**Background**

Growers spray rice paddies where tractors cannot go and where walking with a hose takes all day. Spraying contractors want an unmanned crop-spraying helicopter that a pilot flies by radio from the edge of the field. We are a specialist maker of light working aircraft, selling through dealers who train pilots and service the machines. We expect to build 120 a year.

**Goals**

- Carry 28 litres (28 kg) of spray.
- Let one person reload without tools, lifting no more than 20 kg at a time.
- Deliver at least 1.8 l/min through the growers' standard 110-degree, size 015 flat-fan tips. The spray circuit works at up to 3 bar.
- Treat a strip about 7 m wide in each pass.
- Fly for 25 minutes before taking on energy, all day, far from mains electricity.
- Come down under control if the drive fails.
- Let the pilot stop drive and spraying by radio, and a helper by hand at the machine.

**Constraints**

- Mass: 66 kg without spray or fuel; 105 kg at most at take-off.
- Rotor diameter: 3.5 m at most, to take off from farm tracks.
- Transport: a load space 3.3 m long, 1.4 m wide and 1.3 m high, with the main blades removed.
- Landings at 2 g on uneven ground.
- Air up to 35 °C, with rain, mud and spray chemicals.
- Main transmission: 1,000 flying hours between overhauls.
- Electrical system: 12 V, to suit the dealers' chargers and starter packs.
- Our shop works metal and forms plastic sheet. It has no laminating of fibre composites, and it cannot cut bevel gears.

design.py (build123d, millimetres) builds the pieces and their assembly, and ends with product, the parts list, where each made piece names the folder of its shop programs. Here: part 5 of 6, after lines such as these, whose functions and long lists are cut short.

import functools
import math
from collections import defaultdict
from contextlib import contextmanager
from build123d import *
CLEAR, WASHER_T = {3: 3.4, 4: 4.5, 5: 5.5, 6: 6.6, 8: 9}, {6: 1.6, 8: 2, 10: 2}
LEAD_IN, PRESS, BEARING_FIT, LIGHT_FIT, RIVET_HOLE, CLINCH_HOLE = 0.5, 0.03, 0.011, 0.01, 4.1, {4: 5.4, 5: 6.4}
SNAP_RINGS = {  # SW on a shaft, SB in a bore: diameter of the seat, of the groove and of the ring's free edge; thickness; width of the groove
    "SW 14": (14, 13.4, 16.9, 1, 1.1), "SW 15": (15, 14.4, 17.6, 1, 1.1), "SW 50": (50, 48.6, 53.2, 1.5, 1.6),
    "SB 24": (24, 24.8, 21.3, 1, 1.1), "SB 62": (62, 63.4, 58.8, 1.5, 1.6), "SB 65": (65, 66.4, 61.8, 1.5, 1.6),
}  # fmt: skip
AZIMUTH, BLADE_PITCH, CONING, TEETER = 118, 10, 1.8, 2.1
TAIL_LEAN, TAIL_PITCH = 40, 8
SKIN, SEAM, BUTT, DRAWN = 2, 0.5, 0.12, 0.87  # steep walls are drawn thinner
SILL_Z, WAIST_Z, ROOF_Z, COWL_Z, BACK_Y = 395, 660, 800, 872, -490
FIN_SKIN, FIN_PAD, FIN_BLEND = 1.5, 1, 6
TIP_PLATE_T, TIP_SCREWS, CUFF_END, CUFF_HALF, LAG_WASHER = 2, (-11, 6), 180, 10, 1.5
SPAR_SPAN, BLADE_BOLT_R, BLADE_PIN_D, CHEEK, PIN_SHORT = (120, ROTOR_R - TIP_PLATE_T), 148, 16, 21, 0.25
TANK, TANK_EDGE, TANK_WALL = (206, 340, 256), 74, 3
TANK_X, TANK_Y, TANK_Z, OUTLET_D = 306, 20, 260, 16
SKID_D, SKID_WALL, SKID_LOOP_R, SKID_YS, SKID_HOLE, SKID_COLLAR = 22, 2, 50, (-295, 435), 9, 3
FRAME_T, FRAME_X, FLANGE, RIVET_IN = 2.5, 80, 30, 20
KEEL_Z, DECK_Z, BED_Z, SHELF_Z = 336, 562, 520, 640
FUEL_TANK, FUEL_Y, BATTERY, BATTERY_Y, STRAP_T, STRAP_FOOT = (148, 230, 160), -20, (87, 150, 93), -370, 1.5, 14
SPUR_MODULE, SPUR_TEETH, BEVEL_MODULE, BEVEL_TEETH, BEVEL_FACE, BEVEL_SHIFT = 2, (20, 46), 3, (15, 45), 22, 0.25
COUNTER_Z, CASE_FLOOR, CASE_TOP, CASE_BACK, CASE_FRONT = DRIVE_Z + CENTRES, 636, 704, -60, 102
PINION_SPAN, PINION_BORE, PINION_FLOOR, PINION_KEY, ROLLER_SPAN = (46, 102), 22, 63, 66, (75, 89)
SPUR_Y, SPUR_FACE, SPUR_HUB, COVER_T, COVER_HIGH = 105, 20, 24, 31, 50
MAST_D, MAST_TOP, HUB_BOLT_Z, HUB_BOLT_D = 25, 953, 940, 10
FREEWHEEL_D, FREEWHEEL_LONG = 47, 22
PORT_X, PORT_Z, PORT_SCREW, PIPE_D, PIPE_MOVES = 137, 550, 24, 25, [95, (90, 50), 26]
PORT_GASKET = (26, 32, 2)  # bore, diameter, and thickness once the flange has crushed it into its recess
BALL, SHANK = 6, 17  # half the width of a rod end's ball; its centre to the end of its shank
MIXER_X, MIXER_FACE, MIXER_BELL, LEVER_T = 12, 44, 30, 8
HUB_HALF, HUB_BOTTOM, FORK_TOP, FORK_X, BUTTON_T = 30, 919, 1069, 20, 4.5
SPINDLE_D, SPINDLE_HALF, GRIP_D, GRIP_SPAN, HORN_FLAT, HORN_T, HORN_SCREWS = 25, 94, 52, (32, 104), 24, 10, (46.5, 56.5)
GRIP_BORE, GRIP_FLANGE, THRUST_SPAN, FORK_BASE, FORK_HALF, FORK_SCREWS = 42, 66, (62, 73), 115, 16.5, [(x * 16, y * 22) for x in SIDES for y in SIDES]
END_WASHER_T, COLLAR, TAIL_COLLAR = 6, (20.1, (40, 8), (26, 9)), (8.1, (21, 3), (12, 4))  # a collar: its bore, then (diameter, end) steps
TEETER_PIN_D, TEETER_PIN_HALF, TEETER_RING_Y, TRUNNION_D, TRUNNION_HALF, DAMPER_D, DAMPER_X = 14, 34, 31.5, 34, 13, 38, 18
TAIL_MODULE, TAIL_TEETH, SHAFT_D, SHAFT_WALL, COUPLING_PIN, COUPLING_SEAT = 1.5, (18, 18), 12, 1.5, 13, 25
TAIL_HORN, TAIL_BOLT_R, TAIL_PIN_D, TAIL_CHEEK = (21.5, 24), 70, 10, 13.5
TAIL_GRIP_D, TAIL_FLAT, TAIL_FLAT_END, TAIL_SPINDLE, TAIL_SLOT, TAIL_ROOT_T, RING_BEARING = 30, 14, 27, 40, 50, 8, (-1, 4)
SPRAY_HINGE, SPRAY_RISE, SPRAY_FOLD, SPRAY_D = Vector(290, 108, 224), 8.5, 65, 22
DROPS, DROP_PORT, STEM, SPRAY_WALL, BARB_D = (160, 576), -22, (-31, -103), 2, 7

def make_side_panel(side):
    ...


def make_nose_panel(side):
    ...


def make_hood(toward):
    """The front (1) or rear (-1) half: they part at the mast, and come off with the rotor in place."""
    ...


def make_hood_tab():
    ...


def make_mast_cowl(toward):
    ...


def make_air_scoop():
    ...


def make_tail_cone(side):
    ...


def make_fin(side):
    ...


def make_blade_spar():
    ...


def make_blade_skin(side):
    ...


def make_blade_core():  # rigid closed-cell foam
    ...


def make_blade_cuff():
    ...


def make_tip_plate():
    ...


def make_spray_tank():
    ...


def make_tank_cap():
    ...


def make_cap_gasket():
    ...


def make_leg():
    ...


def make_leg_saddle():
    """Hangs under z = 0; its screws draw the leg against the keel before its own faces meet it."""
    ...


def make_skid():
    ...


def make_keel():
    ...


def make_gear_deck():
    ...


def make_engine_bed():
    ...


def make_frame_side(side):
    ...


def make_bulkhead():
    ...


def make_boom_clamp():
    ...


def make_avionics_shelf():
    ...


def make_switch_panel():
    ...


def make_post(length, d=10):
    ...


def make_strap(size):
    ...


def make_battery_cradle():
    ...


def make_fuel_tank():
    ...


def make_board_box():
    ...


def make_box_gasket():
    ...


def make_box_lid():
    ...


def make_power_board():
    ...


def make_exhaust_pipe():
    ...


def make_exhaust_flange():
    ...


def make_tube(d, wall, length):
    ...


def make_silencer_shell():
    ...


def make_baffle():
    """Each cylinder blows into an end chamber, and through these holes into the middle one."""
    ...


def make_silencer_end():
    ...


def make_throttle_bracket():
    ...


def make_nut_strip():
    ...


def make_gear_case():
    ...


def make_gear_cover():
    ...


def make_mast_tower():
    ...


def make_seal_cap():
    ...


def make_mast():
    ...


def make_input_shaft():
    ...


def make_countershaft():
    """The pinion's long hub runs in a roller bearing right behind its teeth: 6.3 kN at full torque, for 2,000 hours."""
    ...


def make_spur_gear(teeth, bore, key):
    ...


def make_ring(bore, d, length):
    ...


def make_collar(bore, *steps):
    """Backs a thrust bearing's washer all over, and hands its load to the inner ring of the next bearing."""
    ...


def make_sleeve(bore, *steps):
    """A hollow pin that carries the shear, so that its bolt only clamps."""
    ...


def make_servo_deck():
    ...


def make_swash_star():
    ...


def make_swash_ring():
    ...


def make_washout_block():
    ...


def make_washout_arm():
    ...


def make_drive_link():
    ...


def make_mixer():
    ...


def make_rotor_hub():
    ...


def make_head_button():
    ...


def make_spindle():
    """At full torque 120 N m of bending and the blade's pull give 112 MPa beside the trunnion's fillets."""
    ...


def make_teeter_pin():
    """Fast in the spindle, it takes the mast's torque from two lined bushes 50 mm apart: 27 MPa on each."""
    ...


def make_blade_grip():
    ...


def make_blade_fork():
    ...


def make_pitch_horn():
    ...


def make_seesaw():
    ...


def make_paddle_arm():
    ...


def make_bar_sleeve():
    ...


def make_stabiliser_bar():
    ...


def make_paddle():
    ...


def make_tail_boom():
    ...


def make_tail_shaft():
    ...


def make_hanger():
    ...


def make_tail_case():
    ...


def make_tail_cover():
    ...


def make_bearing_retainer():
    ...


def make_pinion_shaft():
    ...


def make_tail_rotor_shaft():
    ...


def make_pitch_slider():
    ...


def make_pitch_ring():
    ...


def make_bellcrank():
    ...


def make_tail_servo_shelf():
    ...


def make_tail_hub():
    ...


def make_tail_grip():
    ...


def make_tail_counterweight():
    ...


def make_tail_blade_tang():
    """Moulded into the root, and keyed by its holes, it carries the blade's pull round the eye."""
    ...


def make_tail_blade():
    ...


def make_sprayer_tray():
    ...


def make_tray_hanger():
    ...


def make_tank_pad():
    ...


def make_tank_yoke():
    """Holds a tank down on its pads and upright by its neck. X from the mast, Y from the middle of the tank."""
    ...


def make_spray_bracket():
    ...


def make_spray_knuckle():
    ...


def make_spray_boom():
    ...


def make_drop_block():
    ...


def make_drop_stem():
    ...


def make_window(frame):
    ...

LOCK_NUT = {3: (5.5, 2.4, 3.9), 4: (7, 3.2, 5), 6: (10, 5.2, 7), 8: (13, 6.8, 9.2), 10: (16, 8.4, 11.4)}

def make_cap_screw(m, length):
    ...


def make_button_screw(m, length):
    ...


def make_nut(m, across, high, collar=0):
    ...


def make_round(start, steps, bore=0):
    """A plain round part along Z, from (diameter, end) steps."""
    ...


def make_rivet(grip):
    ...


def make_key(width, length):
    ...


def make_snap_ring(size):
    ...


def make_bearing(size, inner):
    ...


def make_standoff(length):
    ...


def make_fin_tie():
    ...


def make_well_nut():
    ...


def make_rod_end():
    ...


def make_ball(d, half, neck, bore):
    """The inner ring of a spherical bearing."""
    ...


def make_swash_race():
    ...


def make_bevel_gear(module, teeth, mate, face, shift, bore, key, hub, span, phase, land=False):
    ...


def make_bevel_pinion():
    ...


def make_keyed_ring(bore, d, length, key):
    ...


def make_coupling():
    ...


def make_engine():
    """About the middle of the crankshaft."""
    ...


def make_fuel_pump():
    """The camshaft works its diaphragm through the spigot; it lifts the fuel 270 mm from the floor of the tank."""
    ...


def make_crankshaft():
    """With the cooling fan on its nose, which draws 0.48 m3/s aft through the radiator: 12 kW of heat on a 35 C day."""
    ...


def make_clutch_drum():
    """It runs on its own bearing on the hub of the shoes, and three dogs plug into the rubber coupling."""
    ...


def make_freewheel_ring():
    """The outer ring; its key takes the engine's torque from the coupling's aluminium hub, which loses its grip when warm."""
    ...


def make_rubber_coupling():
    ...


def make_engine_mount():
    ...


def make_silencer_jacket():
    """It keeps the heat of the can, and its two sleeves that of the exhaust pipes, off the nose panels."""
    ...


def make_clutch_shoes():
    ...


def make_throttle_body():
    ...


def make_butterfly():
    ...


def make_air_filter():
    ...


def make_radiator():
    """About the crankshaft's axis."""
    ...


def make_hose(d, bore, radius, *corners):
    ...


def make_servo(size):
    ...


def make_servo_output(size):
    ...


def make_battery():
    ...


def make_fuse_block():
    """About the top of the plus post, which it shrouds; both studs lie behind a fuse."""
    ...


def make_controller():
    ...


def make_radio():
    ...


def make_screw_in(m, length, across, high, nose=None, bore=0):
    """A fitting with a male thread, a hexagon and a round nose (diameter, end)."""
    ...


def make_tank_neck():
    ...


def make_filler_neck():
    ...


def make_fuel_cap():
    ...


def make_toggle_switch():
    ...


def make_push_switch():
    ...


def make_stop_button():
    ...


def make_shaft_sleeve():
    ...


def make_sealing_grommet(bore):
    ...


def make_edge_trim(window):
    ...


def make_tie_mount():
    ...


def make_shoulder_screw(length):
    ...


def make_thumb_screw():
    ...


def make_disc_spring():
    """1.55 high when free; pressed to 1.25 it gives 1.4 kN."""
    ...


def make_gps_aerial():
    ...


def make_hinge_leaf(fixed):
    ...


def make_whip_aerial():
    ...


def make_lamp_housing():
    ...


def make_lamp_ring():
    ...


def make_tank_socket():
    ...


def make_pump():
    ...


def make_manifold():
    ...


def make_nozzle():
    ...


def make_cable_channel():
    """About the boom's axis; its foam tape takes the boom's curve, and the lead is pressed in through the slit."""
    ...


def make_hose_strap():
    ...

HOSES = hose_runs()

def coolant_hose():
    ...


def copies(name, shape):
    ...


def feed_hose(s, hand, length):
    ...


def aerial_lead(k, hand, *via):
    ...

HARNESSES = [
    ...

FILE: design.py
    aerial_lead(2, "left", 148, "left_aerial", 225, (100, -300, 335), (125, -240, 352)),
    feed_hose(1, "right", 325),
    feed_hose(-1, "left", 518),
]


AL6061, AL7075, AL5052, A356 = "aluminium 6061-T6", "aluminium 7075-T6", "aluminium 5052-H32", "aluminium A356"
CRMO, STAINLESS, CASE_STEEL, PIN_STEEL = "alloy steel 42CrMo4", "stainless steel 304", "case-hardening steel 16MnCr5", "stainless steel 420"
WHITE, ORANGE, PALE, YELLOW = "#eef0f0 plastic", "#d8491c plastic", "#d9dde3 plastic", "#c9a52a rubber"
BLACK, GREY, PALE_PAINT = "black anodised", "dark grey anodised", "#d9dde3 paint"
ENGINE = "petrol engine, 390 cc liquid-cooled opposed twin, 20.6 kW at 6000 rpm, with 12 V starter motor, generator with two regulated 9 A windings, ignition and crank-driven cooling"
THROTTLE, CLUTCH = "throttle body 28 mm with butterfly and lever", "centrifugal clutch 104 mm, engaging at 3300 rpm, 60 N m"
MAIN_BEVELS, TAIL_BEVELS = "hardened and lapped bevel gear pair, module 3, 15:45", "hardened and lapped bevel gear pair, module 1.5, 18:18"
LARGE_SERVO, SMALL_SERVO = "sealed servo 12 V 8 N m with position sensor and 25 mm arm", "sealed servo 12 V 2.5 N m with position sensor and 14 mm arm"
ROD_END, SWASH_BALL = "rod end M4 with wide spherical ball", "spherical plain bearing 25 x 42 x 22 with sliding bore"
PIVOT, LAMP = "double-row ball bearing 4 x 10 x 8 with wide inner ring", "LED ring lamp 102 mm, 12 V 4 W"
HINGE, FREEWHEEL = "torque hinge 40 mm, 0.3 N m", "sprag freewheel clutch with its own ball bearing and a keyway in each ring, 17 x 47 x 22, 110 N m"
ROLLER_THRUST, NEEDLE_THRUST = "cylindrical roller thrust bearing 81105, 25 x 42 x 11, 69 kN static", "needle thrust bearing AXK 0821 with two washers, 8 x 21 x 4, 20 kN static"


def threads_of(shape):
    return {"threads": shape.notes["threads"]} if shape else {}


def made(name, material, finish, threaded=None):
    return {name: {"folder": name.lower().replace(" ", "_"), "material": material, "finish": finish, **threads_of(threaded)}}


def bought(name, what, material, finish, grams, threaded=None):
    return {name: {"bought": what, "material": material, "finish": finish, "grams": grams, **threads_of(threaded)}}


if __name__ == "__main__":
    assembly = Compound(
        children=[
            *copies("Side panel right", make_side_panel(1)),  # Side panel right
            *copies("Nose panel right", make_nose_panel(1)),  # Nose panel right
            *copies("Tail cone right", make_tail_cone(1)),  # Tail cone right
            *copies("Fin right", make_fin(1)),  # Fin right
            *copies("Frame side right", make_frame_side(1)),  # Frame side right
            *copies("Side panel left", make_side_panel(-1)),  # Side panel left
            *copies("Nose panel left", make_nose_panel(-1)),  # Nose panel left
            *copies("Tail cone left", make_tail_cone(-1)),  # Tail cone left
            *copies("Fin left", make_fin(-1)),  # Fin left
            *copies("Frame side left", make_frame_side(-1)),  # Frame side left
            *copies("Hood front", make_hood(1)),  # Hood front
            *copies("Cowl front", make_mast_cowl(1)),  # Cowl front
            *copies("Hood rear", make_hood(-1)),  # Hood rear
            *copies("Cowl rear", make_mast_cowl(-1)),  # Cowl rear
            *copies("Air scoop", make_air_scoop()),  # Air scoop
            *copies("Blade upper skin", make_blade_skin(1)),  # Blade upper skin
            *copies("Blade lower skin", make_blade_skin(-1)),  # Blade lower skin
            *copies("Blade spar", make_blade_spar()),  # Blade spar
            *copies("Blade core", make_blade_core()),  # Blade core
            *copies("Blade cuff", make_blade_cuff()),  # Blade cuff
            *copies("Tip plate", make_tip_plate()),  # Tip plate
            *copies("Spray tank", make_spray_tank()),  # Spray tank
            *copies("Fuel tank", make_fuel_tank()),  # Fuel tank
            *copies("Tank cap", make_tank_cap()),  # Tank cap
            *copies("Paddle", make_paddle()),  # Paddle
            *copies("Tail blade", make_tail_blade()),  # Tail blade
            *copies("Tail blade tang", make_tail_blade_tang()),  # Tail blade tang
            *copies("Window", make_window(False)),  # Window
            *copies("Window buffer", make_window(True)),  # Window buffer
            *copies("Tank pad", make_tank_pad()),  # Tank pad
            *copies("Leg", make_leg()),  # Leg
            *copies("Leg saddle", make_leg_saddle()),  # Leg saddle
            *copies("Skid", make_skid()),  # Skid
            *copies("Tank yoke", make_tank_yoke()),  # Tank yoke
            *copies("Keel", make_keel()),  # Keel
            *copies("Gear deck", make_gear_deck()),  # Gear deck
            *copies("Engine bed", make_engine_bed()),  # Engine bed
            *copies("Bulkhead", make_bulkhead()),  # Bulkhead
            *copies("Avionics shelf", make_avionics_shelf()),  # Avionics shelf
            *copies("Board box", make_board_box()),  # Board box
            *copies("Box gasket", make_box_gasket()),  # Box gasket
            *copies("Box lid", make_box_lid()),  # Box lid
            *copies("Switch panel", make_switch_panel()),  # Switch panel
            *copies("Battery strap", make_strap(BATTERY)),  # Battery strap
            *copies("Hood tab", make_hood_tab()),  # Hood tab
            *copies("Battery cradle", make_battery_cradle()),  # Battery cradle
            *copies("Fuel tank strap", make_strap(FUEL_TANK)),  # Fuel tank strap
            *copies("Sprayer tray", make_sprayer_tray()),  # Sprayer tray
            *copies("Tray hanger", make_tray_hanger()),  # Tray hanger
            *copies("Servo deck", make_servo_deck()),  # Servo deck
            *copies("Throttle bracket", make_throttle_bracket()),  # Throttle bracket
            *copies("Bearing retainer", make_bearing_retainer()),  # Bearing retainer
            *copies("Exhaust flange", make_exhaust_flange()),  # Exhaust flange
            *copies("Silencer end", make_silencer_end()),  # Silencer end
            *copies("Baffle", make_baffle()),  # Baffle
            *copies("Silencer shell", make_silencer_shell()),  # Silencer shell
            *copies("Exhaust pipe", make_exhaust_pipe()),  # Exhaust pipe
            *copies("Tailpipe", make_tube(PIPE_D, 1.5, 60)),  # Tailpipe
            *copies("Spray boom", make_spray_boom()),  # Spray boom
            *copies("Drop stem", make_drop_stem()),  # Drop stem
            *copies("Tail boom", make_tail_boom()),  # Tail boom
            *copies("Tail shaft", make_tail_shaft()),  # Tail shaft
            *copies("Stabiliser bar", make_stabiliser_bar()),  # Stabiliser bar
            *copies("Panel post 45", make_post(45)),  # Panel post 45
            *copies("Panel post 90", make_post(90)),  # Panel post 90
            *copies("Panel post 110", make_post(110)),  # Panel post 110
            *copies("Rear hood post", make_post(ROOF_Z - SKIN - SHELF_Z - 2)),  # Rear hood post
            *copies("Front hood post", make_post(ROOF_Z - SKIN - BED_Z, 12)),  # Front hood post
            *copies("Mast", make_mast()),  # Mast
            *copies("Input shaft", make_input_shaft()),  # Input shaft
            *copies("Countershaft", make_countershaft()),  # Countershaft
            *copies("Pinion shaft", make_pinion_shaft()),  # Pinion shaft
            *copies("Tail rotor shaft", make_tail_rotor_shaft()),  # Tail rotor shaft
            *copies("Spindle", make_spindle()),  # Spindle
            *copies("Teeter pin", make_teeter_pin()),  # Teeter pin
            *copies("Blade pin", make_sleeve(10.2, (BLADE_PIN_D - 0.03, 2 * (CHEEK - PIN_SHORT)))),  # Blade pin
            *copies("Tail blade pin", make_sleeve(6.2, (TAIL_PIN_D - 0.03, 2 * (TAIL_CHEEK - PIN_SHORT)))),  # Tail blade pin
            *copies("Skid sleeve", make_sleeve(6.2, (SKID_HOLE - 0.2, SKID_D), (14, SKID_D + SKID_COLLAR))),  # Skid sleeve
            *copies("Nut strip", make_nut_strip()),  # Nut strip
            *copies("Cap gasket", make_cap_gasket()),  # Cap gasket
            *copies("Tail hub", make_tail_hub()),  # Tail hub
            *copies("Mast tower", make_mast_tower()),  # Mast tower
            *copies("Seal cap", make_seal_cap()),  # Seal cap
            *copies("Head button", make_head_button()),  # Head button
            *copies("Bar sleeve", make_bar_sleeve()),  # Bar sleeve
            *copies("Hanger", make_hanger()),  # Hanger
            *copies("Mast spacer", make_ring(MAST_D + 0.1, 28.4, COUNTER_Z + 4 - CASE_FLOOR)),  # Mast spacer
            *copies("Pinion spacer", make_ring(35.1, 39, SPUR_Y - ROLLER_SPAN[1])),  # Pinion spacer
            *copies("End washer M10", make_ring(10.5, 26, END_WASHER_T)),  # End washer M10
            *copies("Thrust collar", make_collar(*COLLAR)),  # Thrust collar
            *copies("Tail thrust collar", make_collar(*TAIL_COLLAR)),  # Tail thrust collar
            *copies("End washer M5", make_ring(5.5, 20, 3)),  # End washer M5
            *copies("Tail end washer", make_ring(5.3, 12, 3)),  # Tail end washer
            *copies("Fork bush", make_ring(4.1, 6, 9)),  # Fork bush
            *copies("Horn spacer", make_ring(4.1, 7, TAIL_HORN[1] - BALL - TAIL_FLAT)),  # Horn spacer
            *copies("Tail counterweight", make_tail_counterweight()),  # Tail counterweight
            *copies("Spur pinion", make_spur_gear(SPUR_TEETH[0], 17, 5)),  # Spur pinion
            *copies("Spur wheel", make_spur_gear(SPUR_TEETH[1], 20, 6)),  # Spur wheel
            *copies("Gear case", make_gear_case()),  # Gear case
            *copies("Gear cover", make_gear_cover()),  # Gear cover
            *copies("Tail case", make_tail_case()),  # Tail case
            *copies("Rotor hub", make_rotor_hub()),  # Rotor hub
            *copies("Blade grip", make_blade_grip()),  # Blade grip
            *copies("Blade fork", make_blade_fork()),  # Blade fork
            *copies("Tail grip", make_tail_grip()),  # Tail grip
            *copies("Boom clamp", make_boom_clamp()),  # Boom clamp
            *copies("Swash star", make_swash_star()),  # Swash star
            *copies("Swash ring", make_swash_ring()),  # Swash ring
            *copies("Washout block", make_washout_block()),  # Washout block
            *copies("Washout arm", make_washout_arm()),  # Washout arm
            *copies("Drive link", make_drive_link()),  # Drive link
            *copies("Mixer", make_mixer()),  # Mixer
            *copies("Pitch horn", make_pitch_horn()),  # Pitch horn
            *copies("Seesaw", make_seesaw()),  # Seesaw
            *copies("Paddle arm", make_paddle_arm()),  # Paddle arm
            *copies("Tail cover", make_tail_cover()),  # Tail cover
            *copies("Pitch slider", make_pitch_slider()),  # Pitch slider
            *copies("Pitch ring", make_pitch_ring()),  # Pitch ring
            *copies("Bellcrank", make_bellcrank()),  # Bellcrank
            *copies("Tail servo shelf", make_tail_servo_shelf()),  # Tail servo shelf
            *copies("Spray bracket", make_spray_bracket()),  # Spray bracket
            *copies("Spray knuckle", make_spray_knuckle()),  # Spray knuckle
            *copies("Drop block", make_drop_block()),  # Drop block
            *copies("Power board", make_power_board()),  # Power board
            *copies("Engine", make_engine()),  # Engine
            *copies("Crankshaft", make_crankshaft()),  # Crankshaft
            *copies("Engine mount", make_engine_mount()),  # Engine mount
            *copies("Throttle body", make_throttle_body()),  # Throttle body
            *copies("Throttle butterfly", make_butterfly()),  # Throttle butterfly
            *copies("Air filter", make_air_filter()),  # Air filter
            *copies("Radiator", make_radiator()),  # Radiator
            *copies("Silencer jacket", make_silencer_jacket()),  # Silencer jacket
            *copies("Exhaust gasket", make_ring(*PORT_GASKET)),  # Exhaust gasket
            *copies("Clutch drum", make_clutch_drum()),  # Clutch drum
            *copies("Clutch shoes", make_clutch_shoes()),  # Clutch shoes
            *copies("Freewheel inner", make_keyed_ring(17 - PRESS, 30, FREEWHEEL_LONG, 5)),  # Freewheel inner
            *copies("Freewheel outer", make_freewheel_ring()),  # Freewheel outer
            *copies("Rubber coupling", make_rubber_coupling()),  # Rubber coupling
            *copies("Coupling", make_coupling()),  # Coupling
            *copies("Bevel pinion", make_bevel_pinion()),  # Bevel pinion
            *copies("Crown wheel", make_bevel_gear(BEVEL_MODULE, *BEVEL_TEETH[::-1], BEVEL_FACE, -BEVEL_SHIFT, MAST_D - PRESS, 8, 44, (4, CASE_TOP - COUNTER_Z), 90 - AZIMUTH)),  # Crown wheel
            *copies("Tail bevel pinion", make_bevel_gear(TAIL_MODULE, *TAIL_TEETH, 6, 0, 10 - PRESS, 3, 18, (11, 26), -90 - 180 / SPUR_TEETH[0])),  # Tail bevel pinion
            *copies("Tail bevel wheel", make_bevel_gear(TAIL_MODULE, *TAIL_TEETH[::-1], 6, 0, 10 - PRESS, 3, 18, (9, 24), 90 - TAIL_LEAN + 180 / TAIL_TEETH[1], True)),  # Tail bevel wheel
            *copies("Seal 17x30", make_round(0, ((30, 7),), 17)),  # Seal 17x30
            *copies("Seal 25x40", make_round(0, ((40, 7),), 25)),  # Seal 25x40
            *copies("Seal 10x18", make_round(0, ((18, 4),), 10)),  # Seal 10x18
            *copies("Seal 12x22", make_round(0, ((22, 5),), 12)),  # Seal 12x22
            *copies("Damper", make_round(0, ((DAMPER_D + 0.6, HUB_HALF - DAMPER_X),), SPINDLE_D)),  # Damper
            *copies("Shaft sleeve", make_shaft_sleeve()),  # Shaft sleeve
            *copies("Breather plug", make_screw_in(10, 10, 14, 5, (12, 14))),  # Breather plug
            *copies("Drain plug", make_screw_in(10, 10, 14, 5)),  # Drain plug
            *copies("Sight glass", make_screw_in(10, 10, 14, 5)),  # Sight glass
            *copies("Tail breather", make_screw_in(6, 5, 10, 3, (8, 10))),  # Tail breather
            *copies("Tail drain plug", make_screw_in(6, 5, 10, 3)),  # Tail drain plug
            *copies("Tail sight glass", make_screw_in(6, 5, 10, 3)),  # Tail sight glass
            *copies("Speed sensor", make_screw_in(10, 13, 14, 5, (10, 18))),  # Speed sensor
            *copies("Hose tail", make_screw_in(8, 8, 12, 5, (BARB_D, 19), 4)),  # Hose tail
            *copies("Port plug", make_screw_in(8, 8, 12, 4)),  # Port plug
            *copies("Fuel filter", make_round(-20, ((BARB_D, -6), (11.9, 0), (24, 36), (BARB_D, 48)), 4)),  # Fuel filter
            *copies("Filler neck", make_filler_neck()),  # Filler neck
            *copies("Fuel cap", make_fuel_cap()),  # Fuel cap
            *copies("Fuel pickup", make_hose(10, 6, *HOSES["Fuel pickup"])),  # Fuel pickup
            *copies("Fuel hose", make_hose(10, 6, *HOSES["Fuel hose"])),  # Fuel hose
            *copies("Fuel delivery hose", make_hose(10, 6, *HOSES["Fuel delivery hose"])),  # Fuel delivery hose
            *copies("Fuel pump", make_fuel_pump()),  # Fuel pump
            *copies("Coolant hose", coolant_hose()),  # Coolant hose
            *copies("Hose clip", make_round(0, ((23.2, 7),), 22)),  # Hose clip
            *copies("Ear clip", make_round(2, ((11, 7),), 10)),  # Ear clip
            *copies("Tube plug", make_round(-10, ((SPRAY_D - 2 * SPRAY_WALL + 0.6, 0), (SPRAY_D, 3)))),  # Tube plug
            *copies("Hinge base", make_hinge_leaf(True)),  # Hinge base
            *copies("Hinge leaf", make_hinge_leaf(False)),  # Hinge leaf
            *copies("Rubber washer", make_round(0, ((10, FIN_PAD),), 4)),  # Rubber washer
            *copies("Well nut", make_well_nut()),  # Well nut
            *copies("Shim 14", make_round(0, ((20, 0.5),), 14.1)),  # Shim 14
            *copies("Teeter bush", make_round(-11, ((TEETER_PIN_D + 2 + PRESS, 0), (22, 0.97)), TEETER_PIN_D + 0.07)),  # Teeter bush
            *copies("Tail blade bush", make_round(0, ((TAIL_PIN_D + 2 + PRESS, TAIL_ROOT_T),), TAIL_PIN_D)),  # Tail blade bush
            *copies("Suction hose right", make_hose(10, 6, *HOSES["Suction hose right"])),  # Suction hose right
            *copies("Suction hose left", make_hose(10, 6, *HOSES["Suction hose left"])),  # Suction hose left
            *copies("Pump hose", make_hose(10, 6, *HOSES["Pump hose"])),  # Pump hose
            *copies("Boom hose", make_hose(10, 6, *HOSES["Boom hose"])),  # Boom hose
            *copies("Hose strap", make_hose_strap()),  # Hose strap
            *copies("Pump", make_pump()),  # Pump
            *copies("Manifold", make_manifold()),  # Manifold
            *copies("Tank socket", make_tank_socket()),  # Tank socket
            *copies("Tank outlet", make_round(-28, ((OUTLET_D, TANK_WALL), (28, TANK_WALL + 3)), 8)),  # Tank outlet
            *copies("Tank neck", make_tank_neck()),  # Tank neck
            *copies("Nozzle", make_nozzle()),  # Nozzle
            *copies("Swash servo", make_servo("large")),  # Swash servo
            *copies("Swash servo arm", make_servo_output("large")),  # Swash servo arm
            *copies("Small servo", make_servo("small")),  # Small servo
            *copies("Small servo arm", make_servo_output("small")),  # Small servo arm
            *copies("Rod end", make_rod_end()),  # Rod end
            *copies("Rod end ball", make_ball(10, BALL, 6, 4)),  # Rod end ball
            *copies("Swash race", make_swash_race()),  # Swash race
            *copies("Swash ball", make_ball(36, 11, 27, MAST_D)),  # Swash ball
            *copies("Pivot bearing inner", make_round(-BALL, ((6, BALL),), 4)),  # Pivot bearing inner
            *copies("Pivot bearing outer", make_round(-LEVER_T / 2, ((10 + BEARING_FIT, LEVER_T / 2),), 6.1)),  # Pivot bearing outer
            *copies("Thrust 81105 outer", make_round(0, ((GRIP_BORE, 5.5),), SPINDLE_D + 1)),  # Thrust 81105 outer
            *copies("Thrust 81105 inner", make_round(5.5, ((GRIP_BORE - 0.4, 11),), SPINDLE_D)),  # Thrust 81105 inner
            *copies("Thrust AXK outer", make_round(0, ((21, 2),), 8.1)),  # Thrust AXK outer
            *copies("Thrust AXK inner", make_round(2, ((21, 4),), 8)),  # Thrust AXK inner
            *copies("Bearing NU1007 inner", make_bearing("NU1007", True)),  # Bearing NU1007 inner
            *copies("Bearing NU1007 outer", make_bearing("NU1007", False)),  # Bearing NU1007 outer
            *copies("Bearing NJ203 inner", make_bearing("NJ203", True)),  # Bearing NJ203 inner
            *copies("Bearing NJ203 outer", make_bearing("NJ203", False)),  # Bearing NJ203 outer
            *copies("Bearing 3205 inner", make_bearing("3205", True)),  # Bearing 3205 inner
            *copies("Bearing 3205 outer", make_bearing("3205", False)),  # Bearing 3205 outer
            *copies("Bearing 6810 inner", make_bearing("6810", True)),  # Bearing 6810 inner
            *copies("Bearing 6810 outer", make_bearing("6810", False)),  # Bearing 6810 outer
            *copies("Bearing 6905 inner", make_bearing("6905", True)),  # Bearing 6905 inner
            *copies("Bearing 6905 outer", make_bearing("6905", False)),  # Bearing 6905 outer
            *copies("Battery", make_battery()),  # Battery
            *copies("Fuse block", make_fuse_block()),  # Fuse block

            *copies("Flight controller", make_controller()),  # Flight controller
            *copies("Radio", make_radio()),  # Radio
            *copies("Compass", make_round(-8, ((9.9, 0), (16, 12)))),  # Compass
            *copies("GPS aerial", make_gps_aerial()),  # GPS aerial
            *copies("Whip aerial", make_whip_aerial()),  # Whip aerial
            *copies("Lamp housing", make_lamp_housing()),  # Lamp housing
            *copies("Amber lamp ring", make_lamp_ring()),  # Amber lamp ring
            *copies("Red lamp ring", make_lamp_ring()),  # Red lamp ring
            *copies("Stop button", make_stop_button()),  # Stop button
            *copies("Main switch", make_toggle_switch()),  # Main switch
            *copies("Start button", make_push_switch()),  # Start button
            *copies("Tie mount", make_tie_mount()),  # Tie mount
            *copies("Cable channel", make_cable_channel()),  # Cable channel
            *copies("Grommet", make_round(-1.5, ((22, 0), (19, FRAME_T), (22, FRAME_T + 1.5)), 15)),  # Grommet
            *copies("Long edge trim", make_edge_trim(1)),  # Long edge trim
            *copies("Short edge trim", make_edge_trim(0)),  # Short edge trim
            *copies("Sealing grommet 4", make_sealing_grommet(4)),  # Sealing grommet 4
            *copies("Sealing grommet 5.5", make_sealing_grommet(5.5)),  # Sealing grommet 5.5
            *copies("Sealing grommet 7", make_sealing_grommet(7)),  # Sealing grommet 7
            *copies("Sealing grommet 9", make_sealing_grommet(9)),  # Sealing grommet 9
            *copies("Shoulder screw", make_shoulder_screw(SPRAY_D + 3)),  # Shoulder screw
            *copies("Hub bolt", make_shoulder_screw(40)),  # Hub bolt
            *copies("Disc spring", make_disc_spring()),  # Disc spring
            *copies("Shim 10", make_round(0, ((16, 0.5),), 10.1)),  # Shim 10
            *copies("Wide washer M8", make_round(0, ((24, WASHER_T[8]),), 8.4)),  # Wide washer M8
            *copies("Snap ring SW 14", make_snap_ring("SW 14")),  # Snap ring SW 14
            *copies("Snap ring SW 15", make_snap_ring("SW 15")),  # Snap ring SW 15
            *copies("Snap ring SW 50", make_snap_ring("SW 50")),  # Snap ring SW 50
            *copies("Snap ring SB 24", make_snap_ring("SB 24")),  # Snap ring SB 24
            *copies("Snap ring SB 62", make_snap_ring("SB 62")),  # Snap ring SB 62
            *copies("Snap ring SB 65", make_snap_ring("SB 65")),  # Snap ring SB 65
            *copies("Thumb screw M5x10", make_thumb_screw()),  # Thumb screw M5x10
            *copies("Vent valve", make_round(-1.5, ((6, 0), (4.3, 3.6), (9, 5.5)), 1.5)),  # Vent valve
            *copies("Grip spacer", make_round(0, ((30, GRIP_SPAN[0] - HUB_HALF),), SPINDLE_D + 0.1)),  # Grip spacer
            *copies("Lag washer", make_round(0, ((30, LAG_WASHER),), BLADE_PIN_D + 0.2)),  # Lag washer
            *copies("Key 3x10", make_key(3, 10)),  # Key 3x10
            *copies("Key 5x18", make_key(5, 18)),  # Key 5x18
            *copies("Key 6x28", make_key(6, 28)),  # Key 6x28
            *copies("Key 6x18", make_key(6, 18)),  # Key 6x18
            *copies("Key 8x32", make_key(8, 32)),  # Key 8x32
            *copies("Boom post M4x10", make_standoff(10)),  # Boom post M4x10
            *copies("Boom post M4x25", make_standoff(25)),  # Boom post M4x25
            *copies("Boom post M4x50", make_standoff(50)),  # Boom post M4x50
            *copies("Fin tie", make_fin_tie()),  # Fin tie
            *copies("Bearing 608 inner", make_bearing("608", True)),  # Bearing 608 inner
            *copies("Bearing 608 outer", make_bearing("608", False)),  # Bearing 608 outer
            *copies("Bearing 6002 inner", make_bearing("6002", True)),  # Bearing 6002 inner
            *copies("Bearing 6002 outer", make_bearing("6002", False)),  # Bearing 6002 outer
            *copies("Bearing 6004 inner", make_bearing("6004", True)),  # Bearing 6004 inner
            *copies("Bearing 6004 outer", make_bearing("6004", False)),  # Bearing 6004 outer
            *copies("Bearing 6201 inner", make_bearing("6201", True)),  # Bearing 6201 inner
            *copies("Bearing 6201 outer", make_bearing("6201", False)),  # Bearing 6201 outer
            *copies("Bearing 6203 inner", make_bearing("6203", True)),  # Bearing 6203 inner
            *copies("Bearing 6203 outer", make_bearing("6203", False)),  # Bearing 6203 outer
            *copies("Bearing 6204 inner", make_bearing("6204", True)),  # Bearing 6204 inner
            *copies("Bearing 6204 outer", make_bearing("6204", False)),  # Bearing 6204 outer
            *copies("Bearing 6802 inner", make_bearing("6802", True)),  # Bearing 6802 inner
            *copies("Bearing 6802 outer", make_bearing("6802", False)),  # Bearing 6802 outer
            *copies("Bearing 688 inner", make_bearing("688", True)),  # Bearing 688 inner
            *copies("Bearing 688 outer", make_bearing("688", False)),  # Bearing 688 outer
            *copies("Bearing 6900 inner", make_bearing("6900", True)),  # Bearing 6900 inner
            *copies("Bearing 6900 outer", make_bearing("6900", False)),  # Bearing 6900 outer
            *copies("Button screw M4x10", make_button_screw(4, 10)),  # Button screw M4x10
            *copies("Button screw M4x12", make_button_screw(4, 12)),  # Button screw M4x12
            *copies("Button screw M4x8", make_button_screw(4, 8)),  # Button screw M4x8
            *copies("Button screw M5x10", make_button_screw(5, 10)),  # Button screw M5x10
            *copies("Button screw M5x12", make_button_screw(5, 12)),  # Button screw M5x12
            *copies("Button screw M5x8", make_button_screw(5, 8)),  # Button screw M5x8
            *copies("Button screw M6x50", make_button_screw(6, 50)),  # Button screw M6x50
            *copies("Cap screw M10x60", make_cap_screw(10, 60)),  # Cap screw M10x60
            *copies("Cap screw M3x10", make_cap_screw(3, 10)),  # Cap screw M3x10
            *copies("Cap screw M3x8", make_cap_screw(3, 8)),  # Cap screw M3x8
            *copies("Cap screw M4x10", make_cap_screw(4, 10)),  # Cap screw M4x10
            *copies("Cap screw M4x12", make_cap_screw(4, 12)),  # Cap screw M4x12
            *copies("Cap screw M4x20", make_cap_screw(4, 20)),  # Cap screw M4x20
            *copies("Cap screw M4x25", make_cap_screw(4, 25)),  # Cap screw M4x25
            *copies("Cap screw M4x30", make_cap_screw(4, 30)),  # Cap screw M4x30
            *copies("Cap screw M5x10", make_cap_screw(5, 10)),  # Cap screw M5x10
            *copies("Cap screw M5x12", make_cap_screw(5, 12)),  # Cap screw M5x12
            *copies("Cap screw M6x30", make_cap_screw(6, 30)),  # Cap screw M6x30
            *copies("Cap screw M5x20", make_cap_screw(5, 20)),  # Cap screw M5x20
            *copies("Cap screw M5x25", make_cap_screw(5, 25)),  # Cap screw M5x25
            *copies("Cap screw M5x40", make_cap_screw(5, 40)),  # Cap screw M5x40
            *copies("Cap screw M6x16", make_cap_screw(6, 16)),  # Cap screw M6x16
            *copies("Cap screw M6x25", make_cap_screw(6, 25)),  # Cap screw M6x25
            *copies("Cap screw M6x40", make_cap_screw(6, 40)),  # Cap screw M6x40
            *copies("Cap screw M8x20", make_cap_screw(8, 20)),  # Cap screw M8x20
            *copies("Cap screw M8x12", make_cap_screw(8, 12)),  # Cap screw M8x12
            *copies("Cap screw M10x25", make_cap_screw(10, 25)),  # Cap screw M10x25
            *copies("Clinch nut M5", make_round(-0.9, ((6.4, 0), (8.7, 2)), 5)),  # Clinch nut M5
            *copies("Lock nut M10", make_nut(10, *LOCK_NUT[10])),  # Lock nut M10
            *copies("Lock nut M3", make_nut(3, *LOCK_NUT[3])),  # Lock nut M3
            *copies("Lock nut M4", make_nut(4, *LOCK_NUT[4])),  # Lock nut M4
            *copies("Lock nut M6", make_nut(6, *LOCK_NUT[6])),  # Lock nut M6
            *copies("Lock nut M8", make_nut(8, *LOCK_NUT[8])),  # Lock nut M8
            *copies("Panel nut M16", make_nut(16, 24, 8)),  # Panel nut M16
            *copies("Panel nut M6", make_nut(6, 10, 3.2)),  # Panel nut M6
            *copies("Pin 3x14", make_round(0, ((3, 14),))),  # Pin 3x14
            *copies("Pin 3x20", make_round(0, ((3, 20),))),  # Pin 3x20
            *copies("Pin 4x28", make_round(0, ((4, 28),))),  # Pin 4x28
            *copies("Pin 5x16", make_round(0, ((5, 16),))),  # Pin 5x16
            *copies("Pin 5x45", make_round(0, ((5, 45),))),  # Pin 5x45
            *copies("Pin 8x24", make_round(0, ((8, 24),))),  # Pin 8x24
            *copies("Rivet 4x5", make_rivet(5)),  # Rivet 4x5
            *copies("Rod M4x138", make_round(-138, ((4, 0),))),  # Rod M4x138
            *copies("Rod M4x20", make_round(-20, ((4, 0),))),  # Rod M4x20
            *copies("Rod M4x30", make_round(-30, ((4, 0),))),  # Rod M4x30
            *copies("Rod M4x50", make_round(-50, ((4, 0),))),  # Rod M4x50
            *copies("Rod M4x59", make_round(-59, ((4, 0),))),  # Rod M4x59
            *copies("Rod M4x60", make_round(-60, ((4, 0),))),  # Rod M4x60
            *copies("Rod M4x107", make_round(-107, ((4, 0),))),  # Rod M4x107
            *copies("Set screw M5x6", make_round(-6, ((5, 0),))),  # Set screw M5x6
            *copies("Standoff M3x8", make_round(0, ((4.2, 8),), 3)),  # Standoff M3x8
            *copies("Thin nut M12", make_nut(12, 18, 6)),  # Thin nut M12
            *copies("Thin nut M4", make_nut(4, 7, 2.2)),  # Thin nut M4
            *copies("Washer M10", make_round(0, ((20, WASHER_T[10]),), 10.5)),  # Washer M10
            *copies("Washer M6", make_round(0, ((12, WASHER_T[6]),), 6.4)),  # Washer M6
        ]
    )

    pieces = {
        **made("Side panel right", "ASA", WHITE),
        **made("Nose panel right", "ASA", WHITE),
        **made("Tail cone right", "ASA", WHITE),
        **made("Fin right", "ASA", ORANGE),
        **made("Frame side right", AL5052, GREY),
        **made("Side panel left", "ASA", WHITE),
        **made("Nose panel left", "ASA", WHITE),
        **made("Tail cone left", "ASA", WHITE),
        **made("Fin left", "ASA", ORANGE),
        **made("Frame side left", AL5052, GREY),
        **made("Hood front", "ASA", WHITE),
        **made("Cowl front", "ASA", ORANGE),
        **made("Hood rear", "ASA", WHITE),
        **made("Cowl rear", "ASA", ORANGE),
        **made("Air scoop", "ASA", "black plastic"),
        **made("Blade upper skin", AL5052, PALE_PAINT),
        **made("Blade lower skin", AL5052, PALE_PAINT),
        **made("Blade spar", AL6061, PALE_PAINT),
        **made("Blade core", "foam", "white plastic"),
        **made("Blade cuff", AL6061, BLACK),
        **made("Tip plate", AL5052, PALE_PAINT),
        **made("Spray tank", "HDPE", "#eeece4 plastic"),
        **made("Fuel tank", "HDPE", "#eeece4 plastic"),
        **made("Tank cap", "PP", ORANGE, make_tank_cap()),
        **made("Paddle", "ASA", PALE),
        **made("Tail blade", "PA6-GF30", PALE),
        **made("Tail blade tang", AL7075, "aluminium"),
        **made("Window", "PC", "clear"),
        **made("Window buffer", "rubber EPDM", "black rubber"),
        **made("Tank pad", "rubber EPDM", "black rubber"),
        **made("Leg", AL7075, "black paint"),
        **made("Leg saddle", AL6061, BLACK),
        **made("Skid", AL6061, "aluminium"),
        **made("Tank yoke", AL5052, BLACK),
        **made("Keel", AL5052, GREY),
        **made("Gear deck", AL5052, GREY),
        **made("Engine bed", AL5052, GREY),
        **made("Bulkhead", AL5052, "#dfe2e2 paint"),
        **made("Avionics shelf", AL5052, GREY),
        **made("Board box", "ASA", "black plastic"),
        **made("Box gasket", "foam", "black rubber"),
        **made("Box lid", AL5052, GREY),
        **made("Switch panel", AL5052, "#dfe2e2 paint"),
        **made("Battery strap", AL5052, "aluminium"),
        **made("Hood tab", AL5052, "aluminium"),
        **made("Battery cradle", AL5052, "aluminium"),
        **made("Fuel tank strap", AL5052, "aluminium"),
        **made("Sprayer tray", AL5052, GREY),
        **made("Tray hanger", AL5052, GREY),
        **made("Servo deck", AL5052, BLACK),
        **made("Throttle bracket", AL5052, "aluminium"),
        **made("Bearing retainer", AL6061, "aluminium"),
        **made("Exhaust flange", STAINLESS, "stainless steel"),
        **made("Silencer end", STAINLESS, "stainless steel"),
        **made("Baffle", STAINLESS, "stainless steel"),
        **made("Silencer shell", STAINLESS, "stainless steel"),
        **made("Exhaust pipe", STAINLESS, "stainless steel"),
        **made("Tailpipe", STAINLESS, "stainless steel"),
        **made("Spray boom", AL6061, "aluminium"),
        **made("Drop stem", AL6061, BLACK, make_drop_stem()),
        **made("Tail boom", AL6061, BLACK),
        **made("Tail shaft", STAINLESS, "stainless steel"),
        **made("Stabiliser bar", STAINLESS, "stainless steel"),
        **made("Panel post 45", AL6061, "aluminium"),
        **made("Panel post 90", AL6061, "aluminium"),
        **made("Panel post 110", AL6061, "aluminium"),
        **made("Rear hood post", AL6061, "aluminium"),
        **made("Front hood post", AL6061, "aluminium"),
        **made("Mast", CRMO, "blackened steel"),
        **made("Input shaft", CRMO, "steel"),
        **made("Countershaft", CRMO, "steel"),
        **made("Pinion shaft", CRMO, "steel"),
        **made("Tail rotor shaft", CRMO, "steel"),
        **made("Spindle", CRMO, "blackened steel"),
        **made("Teeter pin", PIN_STEEL, "stainless steel"),
        **made("Blade pin", CRMO, "blackened steel"),
        **made("Tail blade pin", CRMO, "blackened steel"),
        **made("Skid sleeve", AL7075, "aluminium"),
        **made("Nut strip", AL6061, "aluminium"),
        **made("Cap gasket", "rubber EPDM", "black rubber"),
        **made("Tail hub", CRMO, "blackened steel"),
        **made("Mast tower", AL6061, "aluminium"),
        **made("Seal cap", AL6061, "aluminium"),
        **made("Head button", AL6061, BLACK),
        **made("Bar sleeve", AL6061, BLACK),
        **made("Hanger", AL6061, "aluminium"),
        **made("Mast spacer", CRMO, "steel"),
        **made("Pinion spacer", CRMO, "steel"),
        **made("End washer M10", CRMO, "steel"),
        **made("Thrust collar", CRMO, "steel"),
        **made("Tail thrust collar", CRMO, "steel"),
        **made("End washer M5", CRMO, "steel"),
        **made("Tail end washer", CRMO, "blackened steel"),
        **made("Fork bush", "phosphor bronze", "bronze"),
        **made("Horn spacer", STAINLESS, "stainless steel"),
        **made("Tail counterweight", STAINLESS, "stainless steel"),
        **made("Spur pinion", CASE_STEEL, "steel"),
        **made("Spur wheel", CASE_STEEL, "steel"),
        **made("Gear case", A356, "aluminium"),
        **made("Gear cover", AL6061, "aluminium"),
        **made("Tail case", AL6061, BLACK),
        **made("Rotor hub", AL7075, BLACK),
        **made("Blade grip", AL7075, BLACK),
        **made("Blade fork", AL7075, BLACK),
        **made("Tail grip", AL7075, BLACK),
        **made("Boom clamp", AL6061, "aluminium"),
        **made("Swash star", AL7075, BLACK),
        **made("Swash ring", AL7075, BLACK),
        **made("Washout block", AL7075, BLACK),
        **made("Washout arm", AL7075, BLACK),
        **made("Drive link", AL7075, BLACK),
        **made("Mixer", AL7075, BLACK),
        **made("Pitch horn", AL7075, BLACK),
        **made("Seesaw", AL7075, BLACK),
        **made("Paddle arm", AL7075, BLACK),
        **made("Tail cover", AL6061, BLACK),
        **made("Pitch slider", AL7075, BLACK),
        **made("Pitch ring", AL7075, BLACK),
        **made("Bellcrank", AL7075, BLACK),
        **made("Tail servo shelf", AL6061, BLACK),
        **made("Spray bracket", AL6061, GREY),
        **made("Spray knuckle", AL6061, GREY),
        **made("Drop block", AL6061, BLACK),
        **made("Power board", "FR4", "green plastic"),
        **bought("Engine", ENGINE, "aluminium", "aluminium", 16200, make_engine()),
        **bought("Crankshaft", ENGINE, "steel", "steel", 1150, make_crankshaft()),
        **bought("Engine mount", "heat-resistant silicone engine mount 40 x 20 with M8 stud and M8 insert", "silicone", "black rubber", 55, make_engine_mount()),
        **bought("Throttle body", THROTTLE, "aluminium", "aluminium", 220),
        **bought("Throttle butterfly", THROTTLE, "brass", "brass", 30, make_butterfly()),
        **bought("Air filter", "air filter with 36 mm clamp neck", "PA6-GF30", "black plastic", 250),
        **bought("Radiator", "aluminium radiator 300 x 230 x 32 with shroud, filled", "aluminium", "dark grey paint", 2300, make_radiator()),
        **bought("Silencer jacket", "laced exhaust insulation jacket, 10 mm silica mat with two 5 mm pipe sleeves, for 1000 C", "fabric", "#b9bcc0 fabric", 255),
        **bought("Exhaust gasket", "filled copper crush ring DIN 7603 C 26 x 32 x 2.5", "copper", "copper", 2),
        **bought("Clutch drum", CLUTCH, "steel", "steel", 750),
        **bought("Clutch shoes", CLUTCH, "steel", "blackened steel", 750),
        **bought("Freewheel inner", FREEWHEEL, "hardened steel", "steel", 70),
        **bought("Freewheel outer", FREEWHEEL, "hardened steel", "steel", 130),
        **bought("Rubber coupling", "plug-in silicone rubber coupling 102 mm on a keyed aluminium hub, 50 N m, for 1.5 mm and 3 degrees of offset", "silicone", "black rubber", 320),
        **bought("Coupling", "flexible disc coupling, bores 12, 15 N m", "aluminium", "aluminium", 55),
        **bought("Bevel pinion", MAIN_BEVELS, "hardened steel", "steel", 350),
        **bought("Crown wheel", MAIN_BEVELS, "hardened steel", "steel", 1400),
        **bought("Tail bevel pinion", TAIL_BEVELS, "hardened steel", "steel", 30),
        **bought("Tail bevel wheel", TAIL_BEVELS, "hardened steel", "steel", 23),
        **bought("Seal 17x30", "lip seal 17 x 30 x 7", "rubber NBR", "black rubber", 8),
        **bought("Seal 25x40", "lip seal 25 x 40 x 7", "rubber NBR", "black rubber", 12),
        **bought("Seal 10x18", "lip seal 10 x 18 x 4", "rubber NBR", "black rubber", 2),
        **bought("Seal 12x22", "lip seal 12 x 22 x 5", "rubber NBR", "black rubber", 4),
        **bought("Damper", "damper bush 25 x 38.6 x 12, 90 Shore A", "rubber NBR", "black rubber", 10),
        **bought("Shaft sleeve", "flanged rubber bearing sleeve 12 x 15 x 9 with lead-in", "rubber NBR", "black rubber", 1.5),
        **bought("Breather plug", "oil filler plug M10 with breather", "brass", "brass", 18, make_screw_in(10, 10, 14, 5, (12, 14))),
        **bought("Drain plug", "magnetic oil drain plug M10", "brass", "brass", 13, make_screw_in(10, 10, 14, 5)),
        **bought("Sight glass", "oil sight plug M10", "brass", "brass", 12, make_screw_in(10, 10, 14, 5)),
        **bought("Tail breather", "oil filler plug M6 with breather", "brass", "brass", 6, make_screw_in(6, 5, 10, 3, (8, 10))),
        **bought("Tail drain plug", "magnetic oil drain plug M6", "brass", "brass", 4, make_screw_in(6, 5, 10, 3)),
        **bought("Tail sight glass", "oil sight plug M6", "brass", "brass", 3, make_screw_in(6, 5, 10, 3)),
        **bought("Speed sensor", "Hall gear-tooth sensor M10, 5 V", "stainless steel", "black plastic", 20, make_screw_in(10, 13, 14, 5, (10, 18))),
        **bought("Hose tail", "hose tail M8 for 6 mm bore", "stainless steel", "stainless steel", 9, make_screw_in(8, 8, 12, 5, (BARB_D, 19), 4)),
        **bought("Port plug", "blanking plug M8", "stainless steel", "stainless steel", 7, make_screw_in(8, 8, 12, 4)),
        **bought("Fuel filter", "spin-weld fuel filter, 6 mm tail", "HDPE", "#d8c890 plastic", 20),
        **bought("Filler neck", "spin-weld filler neck 32 mm, 170 long", "HDPE", "#eeece4 plastic", 48, make_filler_neck()),
        **bought("Fuel cap", "vented fuel cap 32 mm", "HDPE", "black plastic", 15, make_fuel_cap()),
        **bought("Fuel pickup", "submersible fuel hose 10 x 6", "rubber FKM", "black rubber", 10),
        **bought("Fuel hose", "fuel hose 10 x 6", "rubber FKM", "black rubber", 30),
        **bought("Fuel delivery hose", "fuel hose 10 x 6, 160 long", "rubber FKM", "black rubber", 14),
        **bought("Fuel pump", "cam-driven diaphragm fuel pump with flange seal, 20 L/h at 0.3 bar, 0.6 m lift", "aluminium", "aluminium", 120),
        **bought("Coolant hose", "silicone coolant hose 22 x 16", "silicone", "black rubber", 40),
        **bought("Hose clip", "open ear clip 22 mm, 0.6 mm band", "stainless steel", "stainless steel", 3),
        **bought("Ear clip", "stepless ear clip 10 mm, 0.5 mm band", "stainless steel", "stainless steel", 0.65),
        **bought("Tube plug", "ribbed tube plug 22 mm", "TPE", "black rubber", 2),
        **bought("Hinge base", HINGE, "zinc", "black paint", 14),
        **bought("Hinge leaf", HINGE, "zinc", "zinc", 16),
        **bought("Rubber washer", "rubber washer 4 x 10 x 1", "rubber EPDM", "black rubber", 0.1),
        **bought("Well nut", "rubber well nut M4 with brass insert", "rubber EPDM", "black rubber", 1, make_well_nut()),
        **bought("Shim 14", "shim washer DIN 988 14 x 20 x 0.5", "stainless steel", "stainless steel", 0.6),
        **bought("Teeter bush", "flanged PTFE-lined plain bush ISO 3547 14 x 16 x 12", "phosphor bronze", "bronze", 6),
        **bought("Tail blade bush", "wrapped bronze bush ISO 3547 10 x 12 x 8", "phosphor bronze", "bronze", 2.4),
        **bought("Suction hose right", "spray hose 10 x 6, 280 long", "rubber EPDM", "#5c5220 rubber", 20),
        **bought("Suction hose left", "spray hose 10 x 6, 280 long", "rubber EPDM", "#5c5220 rubber", 20),
        **bought("Pump hose", "spray hose 10 x 6, 53 long", "rubber EPDM", YELLOW, 4),
        **bought("Boom hose", "spray hose 10 x 6, 385 long", "rubber EPDM", YELLOW, 25),
        **bought("Hose strap", "hook-and-loop strap 40 wide", "fabric", "black fabric", 4),
        **bought("Pump", "gear pump 12 V 45 W with strainer, 2 L/min at 3.3 bar", "PP", "#70767a paint", 850, make_pump()),
        **bought("Manifold", "tee manifold with 3 bar relief valve and return port, 6 mm tails", "acetal (POM)", "#5a4630 plastic", 90, make_manifold()),
        **bought("Tank socket", "valved tank socket 16 mm with 6 mm tail", "acetal (POM)", "grey plastic", 60, make_tank_socket()),
        **bought("Tank outlet", "spin-weld valved tank outlet 16 mm", "HDPE", "white plastic", 10),
        **bought("Tank neck", "injection-moulded spin-weld tank neck 140 mm, coarse 4 mm thread", "HDPE", "#eeece4 plastic", 65, make_tank_neck()),
        **bought("Nozzle", "nozzle body with anti-drip valve and 110-015 flat-fan tip, 0.5 L/min at 2.2 bar", "acetal (POM)", "black plastic", 35, make_nozzle()),
        **bought("Swash servo", LARGE_SERVO, "aluminium", "black plastic", 250),
        **bought("Swash servo arm", LARGE_SERVO, "aluminium", "aluminium", 20, make_servo_output("large")),
        **bought("Small servo", SMALL_SERVO, "aluminium", "black plastic", 70),
        **bought("Small servo arm", SMALL_SERVO, "aluminium", "aluminium", 10, make_servo_output("small")),
        **bought("Rod end", ROD_END, "steel", "blackened steel", 6, make_rod_end()),
        **bought("Rod end ball", ROD_END, "hardened steel", "steel", 3),
        **bought("Swash race", SWASH_BALL, "steel", "steel", 45),
        **bought("Swash ball", SWASH_BALL, "phosphor bronze", "bronze", 65),
        **bought("Pivot bearing inner", PIVOT, "hardened steel", "steel", 1.5),
        **bought("Pivot bearing outer", PIVOT, "hardened steel", "steel", 2.5),
        **bought("Thrust 81105 outer", ROLLER_THRUST, "hardened steel", "steel", 27),
        **bought("Thrust 81105 inner", ROLLER_THRUST, "hardened steel", "steel", 27),
        **bought("Thrust AXK outer", NEEDLE_THRUST, "hardened steel", "steel", 3),
        **bought("Thrust AXK inner", NEEDLE_THRUST, "hardened steel", "steel", 3),
        **bought("Bearing NU1007 inner", "cylindrical roller bearing NU 1007, 35 x 62 x 14, 36 kN", "hardened steel", "steel", 50),
        **bought("Bearing NU1007 outer", "cylindrical roller bearing NU 1007, 35 x 62 x 14, 36 kN", "hardened steel", "steel", 110),
        **bought("Bearing NJ203 inner", "cylindrical roller bearing NJ 203, 17 x 40 x 12, 17 kN", "hardened steel", "steel", 20),
        **bought("Bearing NJ203 outer", "cylindrical roller bearing NJ 203, 17 x 40 x 12, 17 kN", "hardened steel", "steel", 50),
        **bought("Bearing 3205 inner", "double-row angular-contact ball bearing 3205-2RS, 25 x 52 x 20.6", "hardened steel", "steel", 50),
        **bought("Bearing 3205 outer", "double-row angular-contact ball bearing 3205-2RS, 25 x 52 x 20.6", "hardened steel", "steel", 130),
        **bought("Bearing 6810 inner", "ball bearing 6810-2RS, 50 x 65 x 7", "hardened steel", "steel", 14),
        **bought("Bearing 6810 outer", "ball bearing 6810-2RS, 50 x 65 x 7", "hardened steel", "steel", 36),
        **bought("Bearing 6802 inner", "ball bearing 6802-2RS, 15 x 24 x 5", "hardened steel", "steel", 3),
        **bought("Bearing 6802 outer", "ball bearing 6802-2RS, 15 x 24 x 5", "hardened steel", "steel", 5),
        **bought("Bearing 6905 inner", "ball bearing 6905-2RS, 25 x 42 x 9", "hardened steel", "steel", 12),
        **bought("Bearing 6905 outer", "ball bearing 6905-2RS, 25 x 42 x 9", "hardened steel", "steel", 30),
        **bought("Battery", "sealed lead-acid starter battery 12 V 7 Ah", "PP", "black plastic", 2500, make_battery()),
        **bought("Fuse block", "battery post fuse block with 50 A slow and 20 A fuses, 32 V", "PA6", "red plastic", 55),
        **bought("Flight controller", "flight controller with attitude sensor, on damping feet, 12 V 4 W", "aluminium", "dark grey paint", 260, make_controller()),
        **bought("Radio", "diversity receiver for the pilot's transmitter and the helper's hand-held stop, with compass interface, 12 V 3 W", "aluminium", "black paint", 420, make_radio()),
        **bought("Compass", "sealed compass probe 5 V", "ABS", "black plastic", 15),
        **bought("GPS aerial", "GNSS aerial with M12 stud", "ASA", "#20242c plastic", 140, make_gps_aerial()),
        **bought("Whip aerial", "whip aerial with M6 stud", "PC", "black plastic", 25, make_whip_aerial()),
        **bought("Lamp housing", LAMP, "PC", "#55504c plastic", 130, make_lamp_housing()),
        **bought("Amber lamp ring", LAMP, "PC", "#ffae1a plastic", 40),
        **bought("Red lamp ring", LAMP, "PC", "#ff4a2c plastic", 40),
        **bought("Stop button", "emergency stop button 16 mm, normally closed, 12 V 3 A", "PA6", "red plastic", 20, make_stop_button()),
        **bought("Main switch", "toggle switch with M6 x 0.75 bush, 12 V 3 A", "brass", "chrome", 5, make_toggle_switch()),
        **bought("Start button", "push button with M6 x 0.75 bush, 12 V 1 A", "brass", "red plastic", 3, make_push_switch()),
        **bought("Tie mount", "adhesive cable-tie mount 19 x 19", "PA6", "black plastic", 0.7),
        **bought("Cable channel", "self-adhesive cable duct 10 x 8, 880 long", "PVC", "black plastic", 38),
        **bought("Grommet", "grommet 15 x 19", "rubber EPDM", "black rubber", 1),
        **bought("Long edge trim", "rubber edge trim for 2.5 mm sheet, 630 long", "rubber EPDM", "black rubber", 9),
        **bought("Short edge trim", "rubber edge trim for 2.5 mm sheet, 400 long", "rubber EPDM", "black rubber", 6),
        **bought("Sealing grommet 4", "sealing grommet 4 x 8, potted round its wires", "rubber EPDM", "black rubber", 1),
        **bought("Sealing grommet 5.5", "sealing grommet 5.5 x 9.5, potted round its wires", "rubber EPDM", "black rubber", 1),
        **bought("Sealing grommet 7", "sealing grommet 7 x 11, potted round its wires", "rubber EPDM", "black rubber", 1),
        **bought("Sealing grommet 9", "sealing grommet 9 x 13, potted round its wires", "rubber EPDM", "black rubber", 1),
        **bought("Shoulder screw", "shoulder screw ISO 7379 10 x 25, M8", "stainless steel", "stainless steel", 30, make_shoulder_screw(SPRAY_D + 3)),
        **bought("Hub bolt", "shoulder screw ISO 7379 10 x 40, M8, class 12.9", "steel", "blackened steel", 38, make_shoulder_screw(40)),
        **bought("Disc spring", "disc spring DIN 2093 A 20, 20 x 10.2 x 1.1", "stainless steel", "stainless steel", 2),
        **bought("Shim 10", "shim washer DIN 988 10 x 16 x 0.5", "stainless steel", "stainless steel", 0.5),
        **bought("Wide washer M8", "wide washer ISO 7093 M8", "steel", "zinc steel", 6),
        **bought("Snap ring SW 14", "snap ring (circlip) SW 14", "spring steel", "blackened steel", 0.6),
        **bought("Snap ring SW 15", "snap ring (circlip) SW 15", "spring steel", "blackened steel", 0.6),
        **bought("Snap ring SW 50", "snap ring (circlip) SW 50", "spring steel", "blackened steel", 4.3),
        **bought("Snap ring SB 24", "snap ring (circlip) SB 24", "spring steel", "blackened steel", 1),
        **bought("Snap ring SB 62", "snap ring (circlip) SB 62", "spring steel", "blackened steel", 5.1),
        **bought("Snap ring SB 65", "snap ring (circlip) SB 65", "spring steel", "blackened steel", 5.4),
        **bought("Thumb screw M5x10", "knurled thumb screw DIN 464 M5 x 10 with locking patch", "stainless steel", "stainless steel", 16, make_thumb_screw()),
        **bought("Vent valve", "push-in duckbill vent valve for a 4 mm hole", "rubber EPDM", "black rubber", 0.3),
        **bought("Grip spacer", "spacer ring 25 x 30 x 2", "steel", "steel", 3.3),
        **bought("Lag washer", "PTFE-faced thrust washer 16 x 30 x 1.5", "phosphor bronze", "bronze", 6),
        **bought("Key 3x10", "parallel key DIN 6885 A 3 x 10", "steel", "steel", 0.7),
        **bought("Key 5x18", "parallel key DIN 6885 A 5 x 18", "steel", "steel", 3),
        **bought("Key 6x28", "parallel key DIN 6885 A 6 x 28", "steel", "steel", 7.5),
        **bought("Key 6x18", "parallel key DIN 6885 A 6 x 18", "steel", "steel", 5),
        **bought("Key 8x32", "parallel key DIN 6885 A 8 x 32", "steel", "steel", 13),
        **bought("Boom post M4x10", "hexagon spacer M4 x 10, male and female", "aluminium", "aluminium", 2, make_standoff(10)),
        **bought("Boom post M4x25", "hexagon spacer M4 x 25, male and female", "aluminium", "aluminium", 4, make_standoff(25)),
        **bought("Boom post M4x50", "hexagon spacer M4 x 50, male and female", "aluminium", "aluminium", 8, make_standoff(50)),
        **bought("Fin tie", "hexagon spacer M4 x 20, female", "aluminium", "aluminium", 2.5, make_fin_tie()),
        "Bearing 608 inner": {"bought": "BEARING 608"},
        "Bearing 608 outer": {"bought": "BEARING 608"},
        "Bearing 6002 inner": {"bought": "BEARING 6002"},
        "Bearing 6002 outer": {"bought": "BEARING 6002"},
        "Bearing 6004 inner": {"bought": "BEARING 6004"},
        "Bearing 6004 outer": {"bought": "BEARING 6004"},
        "Bearing 6201 inner": {"bought": "BEARING 6201"},
        "Bearing 6201 outer": {"bought": "BEARING 6201"},
        "Bearing 6203 inner": {"bought": "BEARING 6203"},
        "Bearing 6203 outer": {"bought": "BEARING 6203"},
        "Bearing 6204 inner": {"bought": "BEARING 6204"},
        "Bearing 6204 outer": {"bought": "BEARING 6204"},
        "Bearing 688 inner": {"bought": "BEARING 688"},
        "Bearing 688 outer": {"bought": "BEARING 688"},
        "Bearing 6900 inner": {"bought": "BEARING 6900"},
        "Bearing 6900 outer": {"bought": "BEARING 6900"},
        "Button screw M4x10": {"bought": "ISO7380 M4x10"},
        "Button screw M4x12": {"bought": "ISO7380 M4x12"},
        "Button screw M4x8": {"bought": "ISO7380 M4x8"},
        "Button screw M5x10": {"bought": "ISO7380 M5x10"},
        "Button screw M5x12": {"bought": "ISO7380 M5x12"},
        "Button screw M5x8": {"bought": "ISO7380 M5x8"},
        "Button screw M6x50": {"bought": "ISO7380 M6x50"},
        "Cap screw M10x60": {"bought": "ISO4762 M10x60", "finish": "blackened steel"},
        "Cap screw M3x10": {"bought": "ISO4762 M3x10", "finish": "blackened steel"},
        "Cap screw M3x8": {"bought": "ISO4762 M3x8", "finish": "blackened steel"},
        "Cap screw M4x10": {"bought": "ISO4762 M4x10", "finish": "blackened steel"},
        "Cap screw M4x12": {"bought": "ISO4762 M4x12", "finish": "blackened steel"},
        "Cap screw M4x20": {"bought": "ISO4762 M4x20", "finish": "blackened steel"},
        "Cap screw M4x25": {"bought": "ISO4762 M4x25", "finish": "blackened steel"},
        "Cap screw M4x30": {"bought": "ISO4762 M4x30", "finish": "blackened steel"},
        "Cap screw M5x10": {"bought": "ISO4762 M5x10", "finish": "blackened steel"},
        "Cap screw M5x12": {"bought": "ISO4762 M5x12", "finish": "blackened steel"},
        "Cap screw M6x30": {"bought": "ISO4762 M6x30", "finish": "blackened steel"},
        "Cap screw M5x20": {"bought": "ISO4762 M5x20", "finish": "blackened steel"},
        "Cap screw M5x25": {"bought": "ISO4762 M5x25", "finish": "blackened steel"},
        "Cap screw M5x40": {"bought": "ISO4762 M5x40", "finish": "blackened steel"},
        "Cap screw M6x16": {"bought": "ISO4762 M6x16", "finish": "blackened steel"},
        "Cap screw M6x25": {"bought": "ISO4762 M6x25", "finish": "blackened steel"},
        "Cap screw M6x40": {"bought": "ISO4762 M6x40", "finish": "blackened steel"},
        "Cap screw M8x20": {"bought": "ISO4762 M8x20", "finish": "blackened steel"},
        "Cap screw M8x12": {"bought": "ISO4762 M8x12", "finish": "blackened steel"},
        "Cap screw M10x25": {"bought": "ISO4762 M10x25", "finish": "blackened steel"},
        "Clinch nut M5": {"bought": "CLINCH M5"},
        "Lock nut M10": {"bought": "ISO7040 M10"},
        "Lock nut M3": {"bought": "ISO10511 M3"},
        "Lock nut M4": {"bought": "ISO10511 M4"},
        "Lock nut M6": {"bought": "ISO7040 M6"},
        "Lock nut M8": {"bought": "ISO7040 M8"},
        "Panel nut M16": {"bought": "ISO4035 M16x1"},
        "Panel nut M6": {"bought": "ISO4035 M6x0.75"},
        "Pin 3x14": {"bought": "ISO2338 3x14"},
        "Pin 3x20": {"bought": "ISO2338 3x20"},
        "Pin 4x28": {"bought": "ISO2338 4x28"},
        "Pin 5x16": {"bought": "ISO2338 5x16"},
        "Pin 5x45": {"bought": "ISO2338 5x45"},
        "Pin 8x24": {"bought": "ISO2338 8x24"},
        "Rivet 4x5": {"bought": "RIVET 4x5"},
        "Rod M4x138": {"bought": "ROD M4x138", "finish": "blackened steel"},
        "Rod M4x20": {"bought": "ROD M4x20", "finish": "blackened steel"},
        "Rod M4x30": {"bought": "ROD M4x30", "finish": "blackened steel"},
        "Rod M4x50": {"bought": "ROD M4x50", "finish": "blackened steel"},
        "Rod M4x59": {"bought": "ROD M4x59", "finish": "blackened steel"},
        "Rod M4x60": {"bought": "ROD M4x60", "finish": "blackened steel"},
        "Rod M4x107": {"bought": "ROD M4x107", "finish": "blackened steel"},
        "Set screw M5x6": {"bought": "ISO4026 M5x6"},
        "Standoff M3x8": {"bought": "STANDOFF M3x8"},
        "Thin nut M12": {"bought": "ISO4035 M12"},
        "Thin nut M4": {"bought": "ISO4035 M4", "finish": "blackened steel"},
        "Washer M10": {"bought": "ISO7089 M10"},
        "Washer M6": {"bought": "ISO7089 M6"},
    }

    for name in ("Hose clip", "Ear clip", *(f"Snap ring {size}" for size in SNAP_RINGS)):
        pieces[name]["flexible"] = True
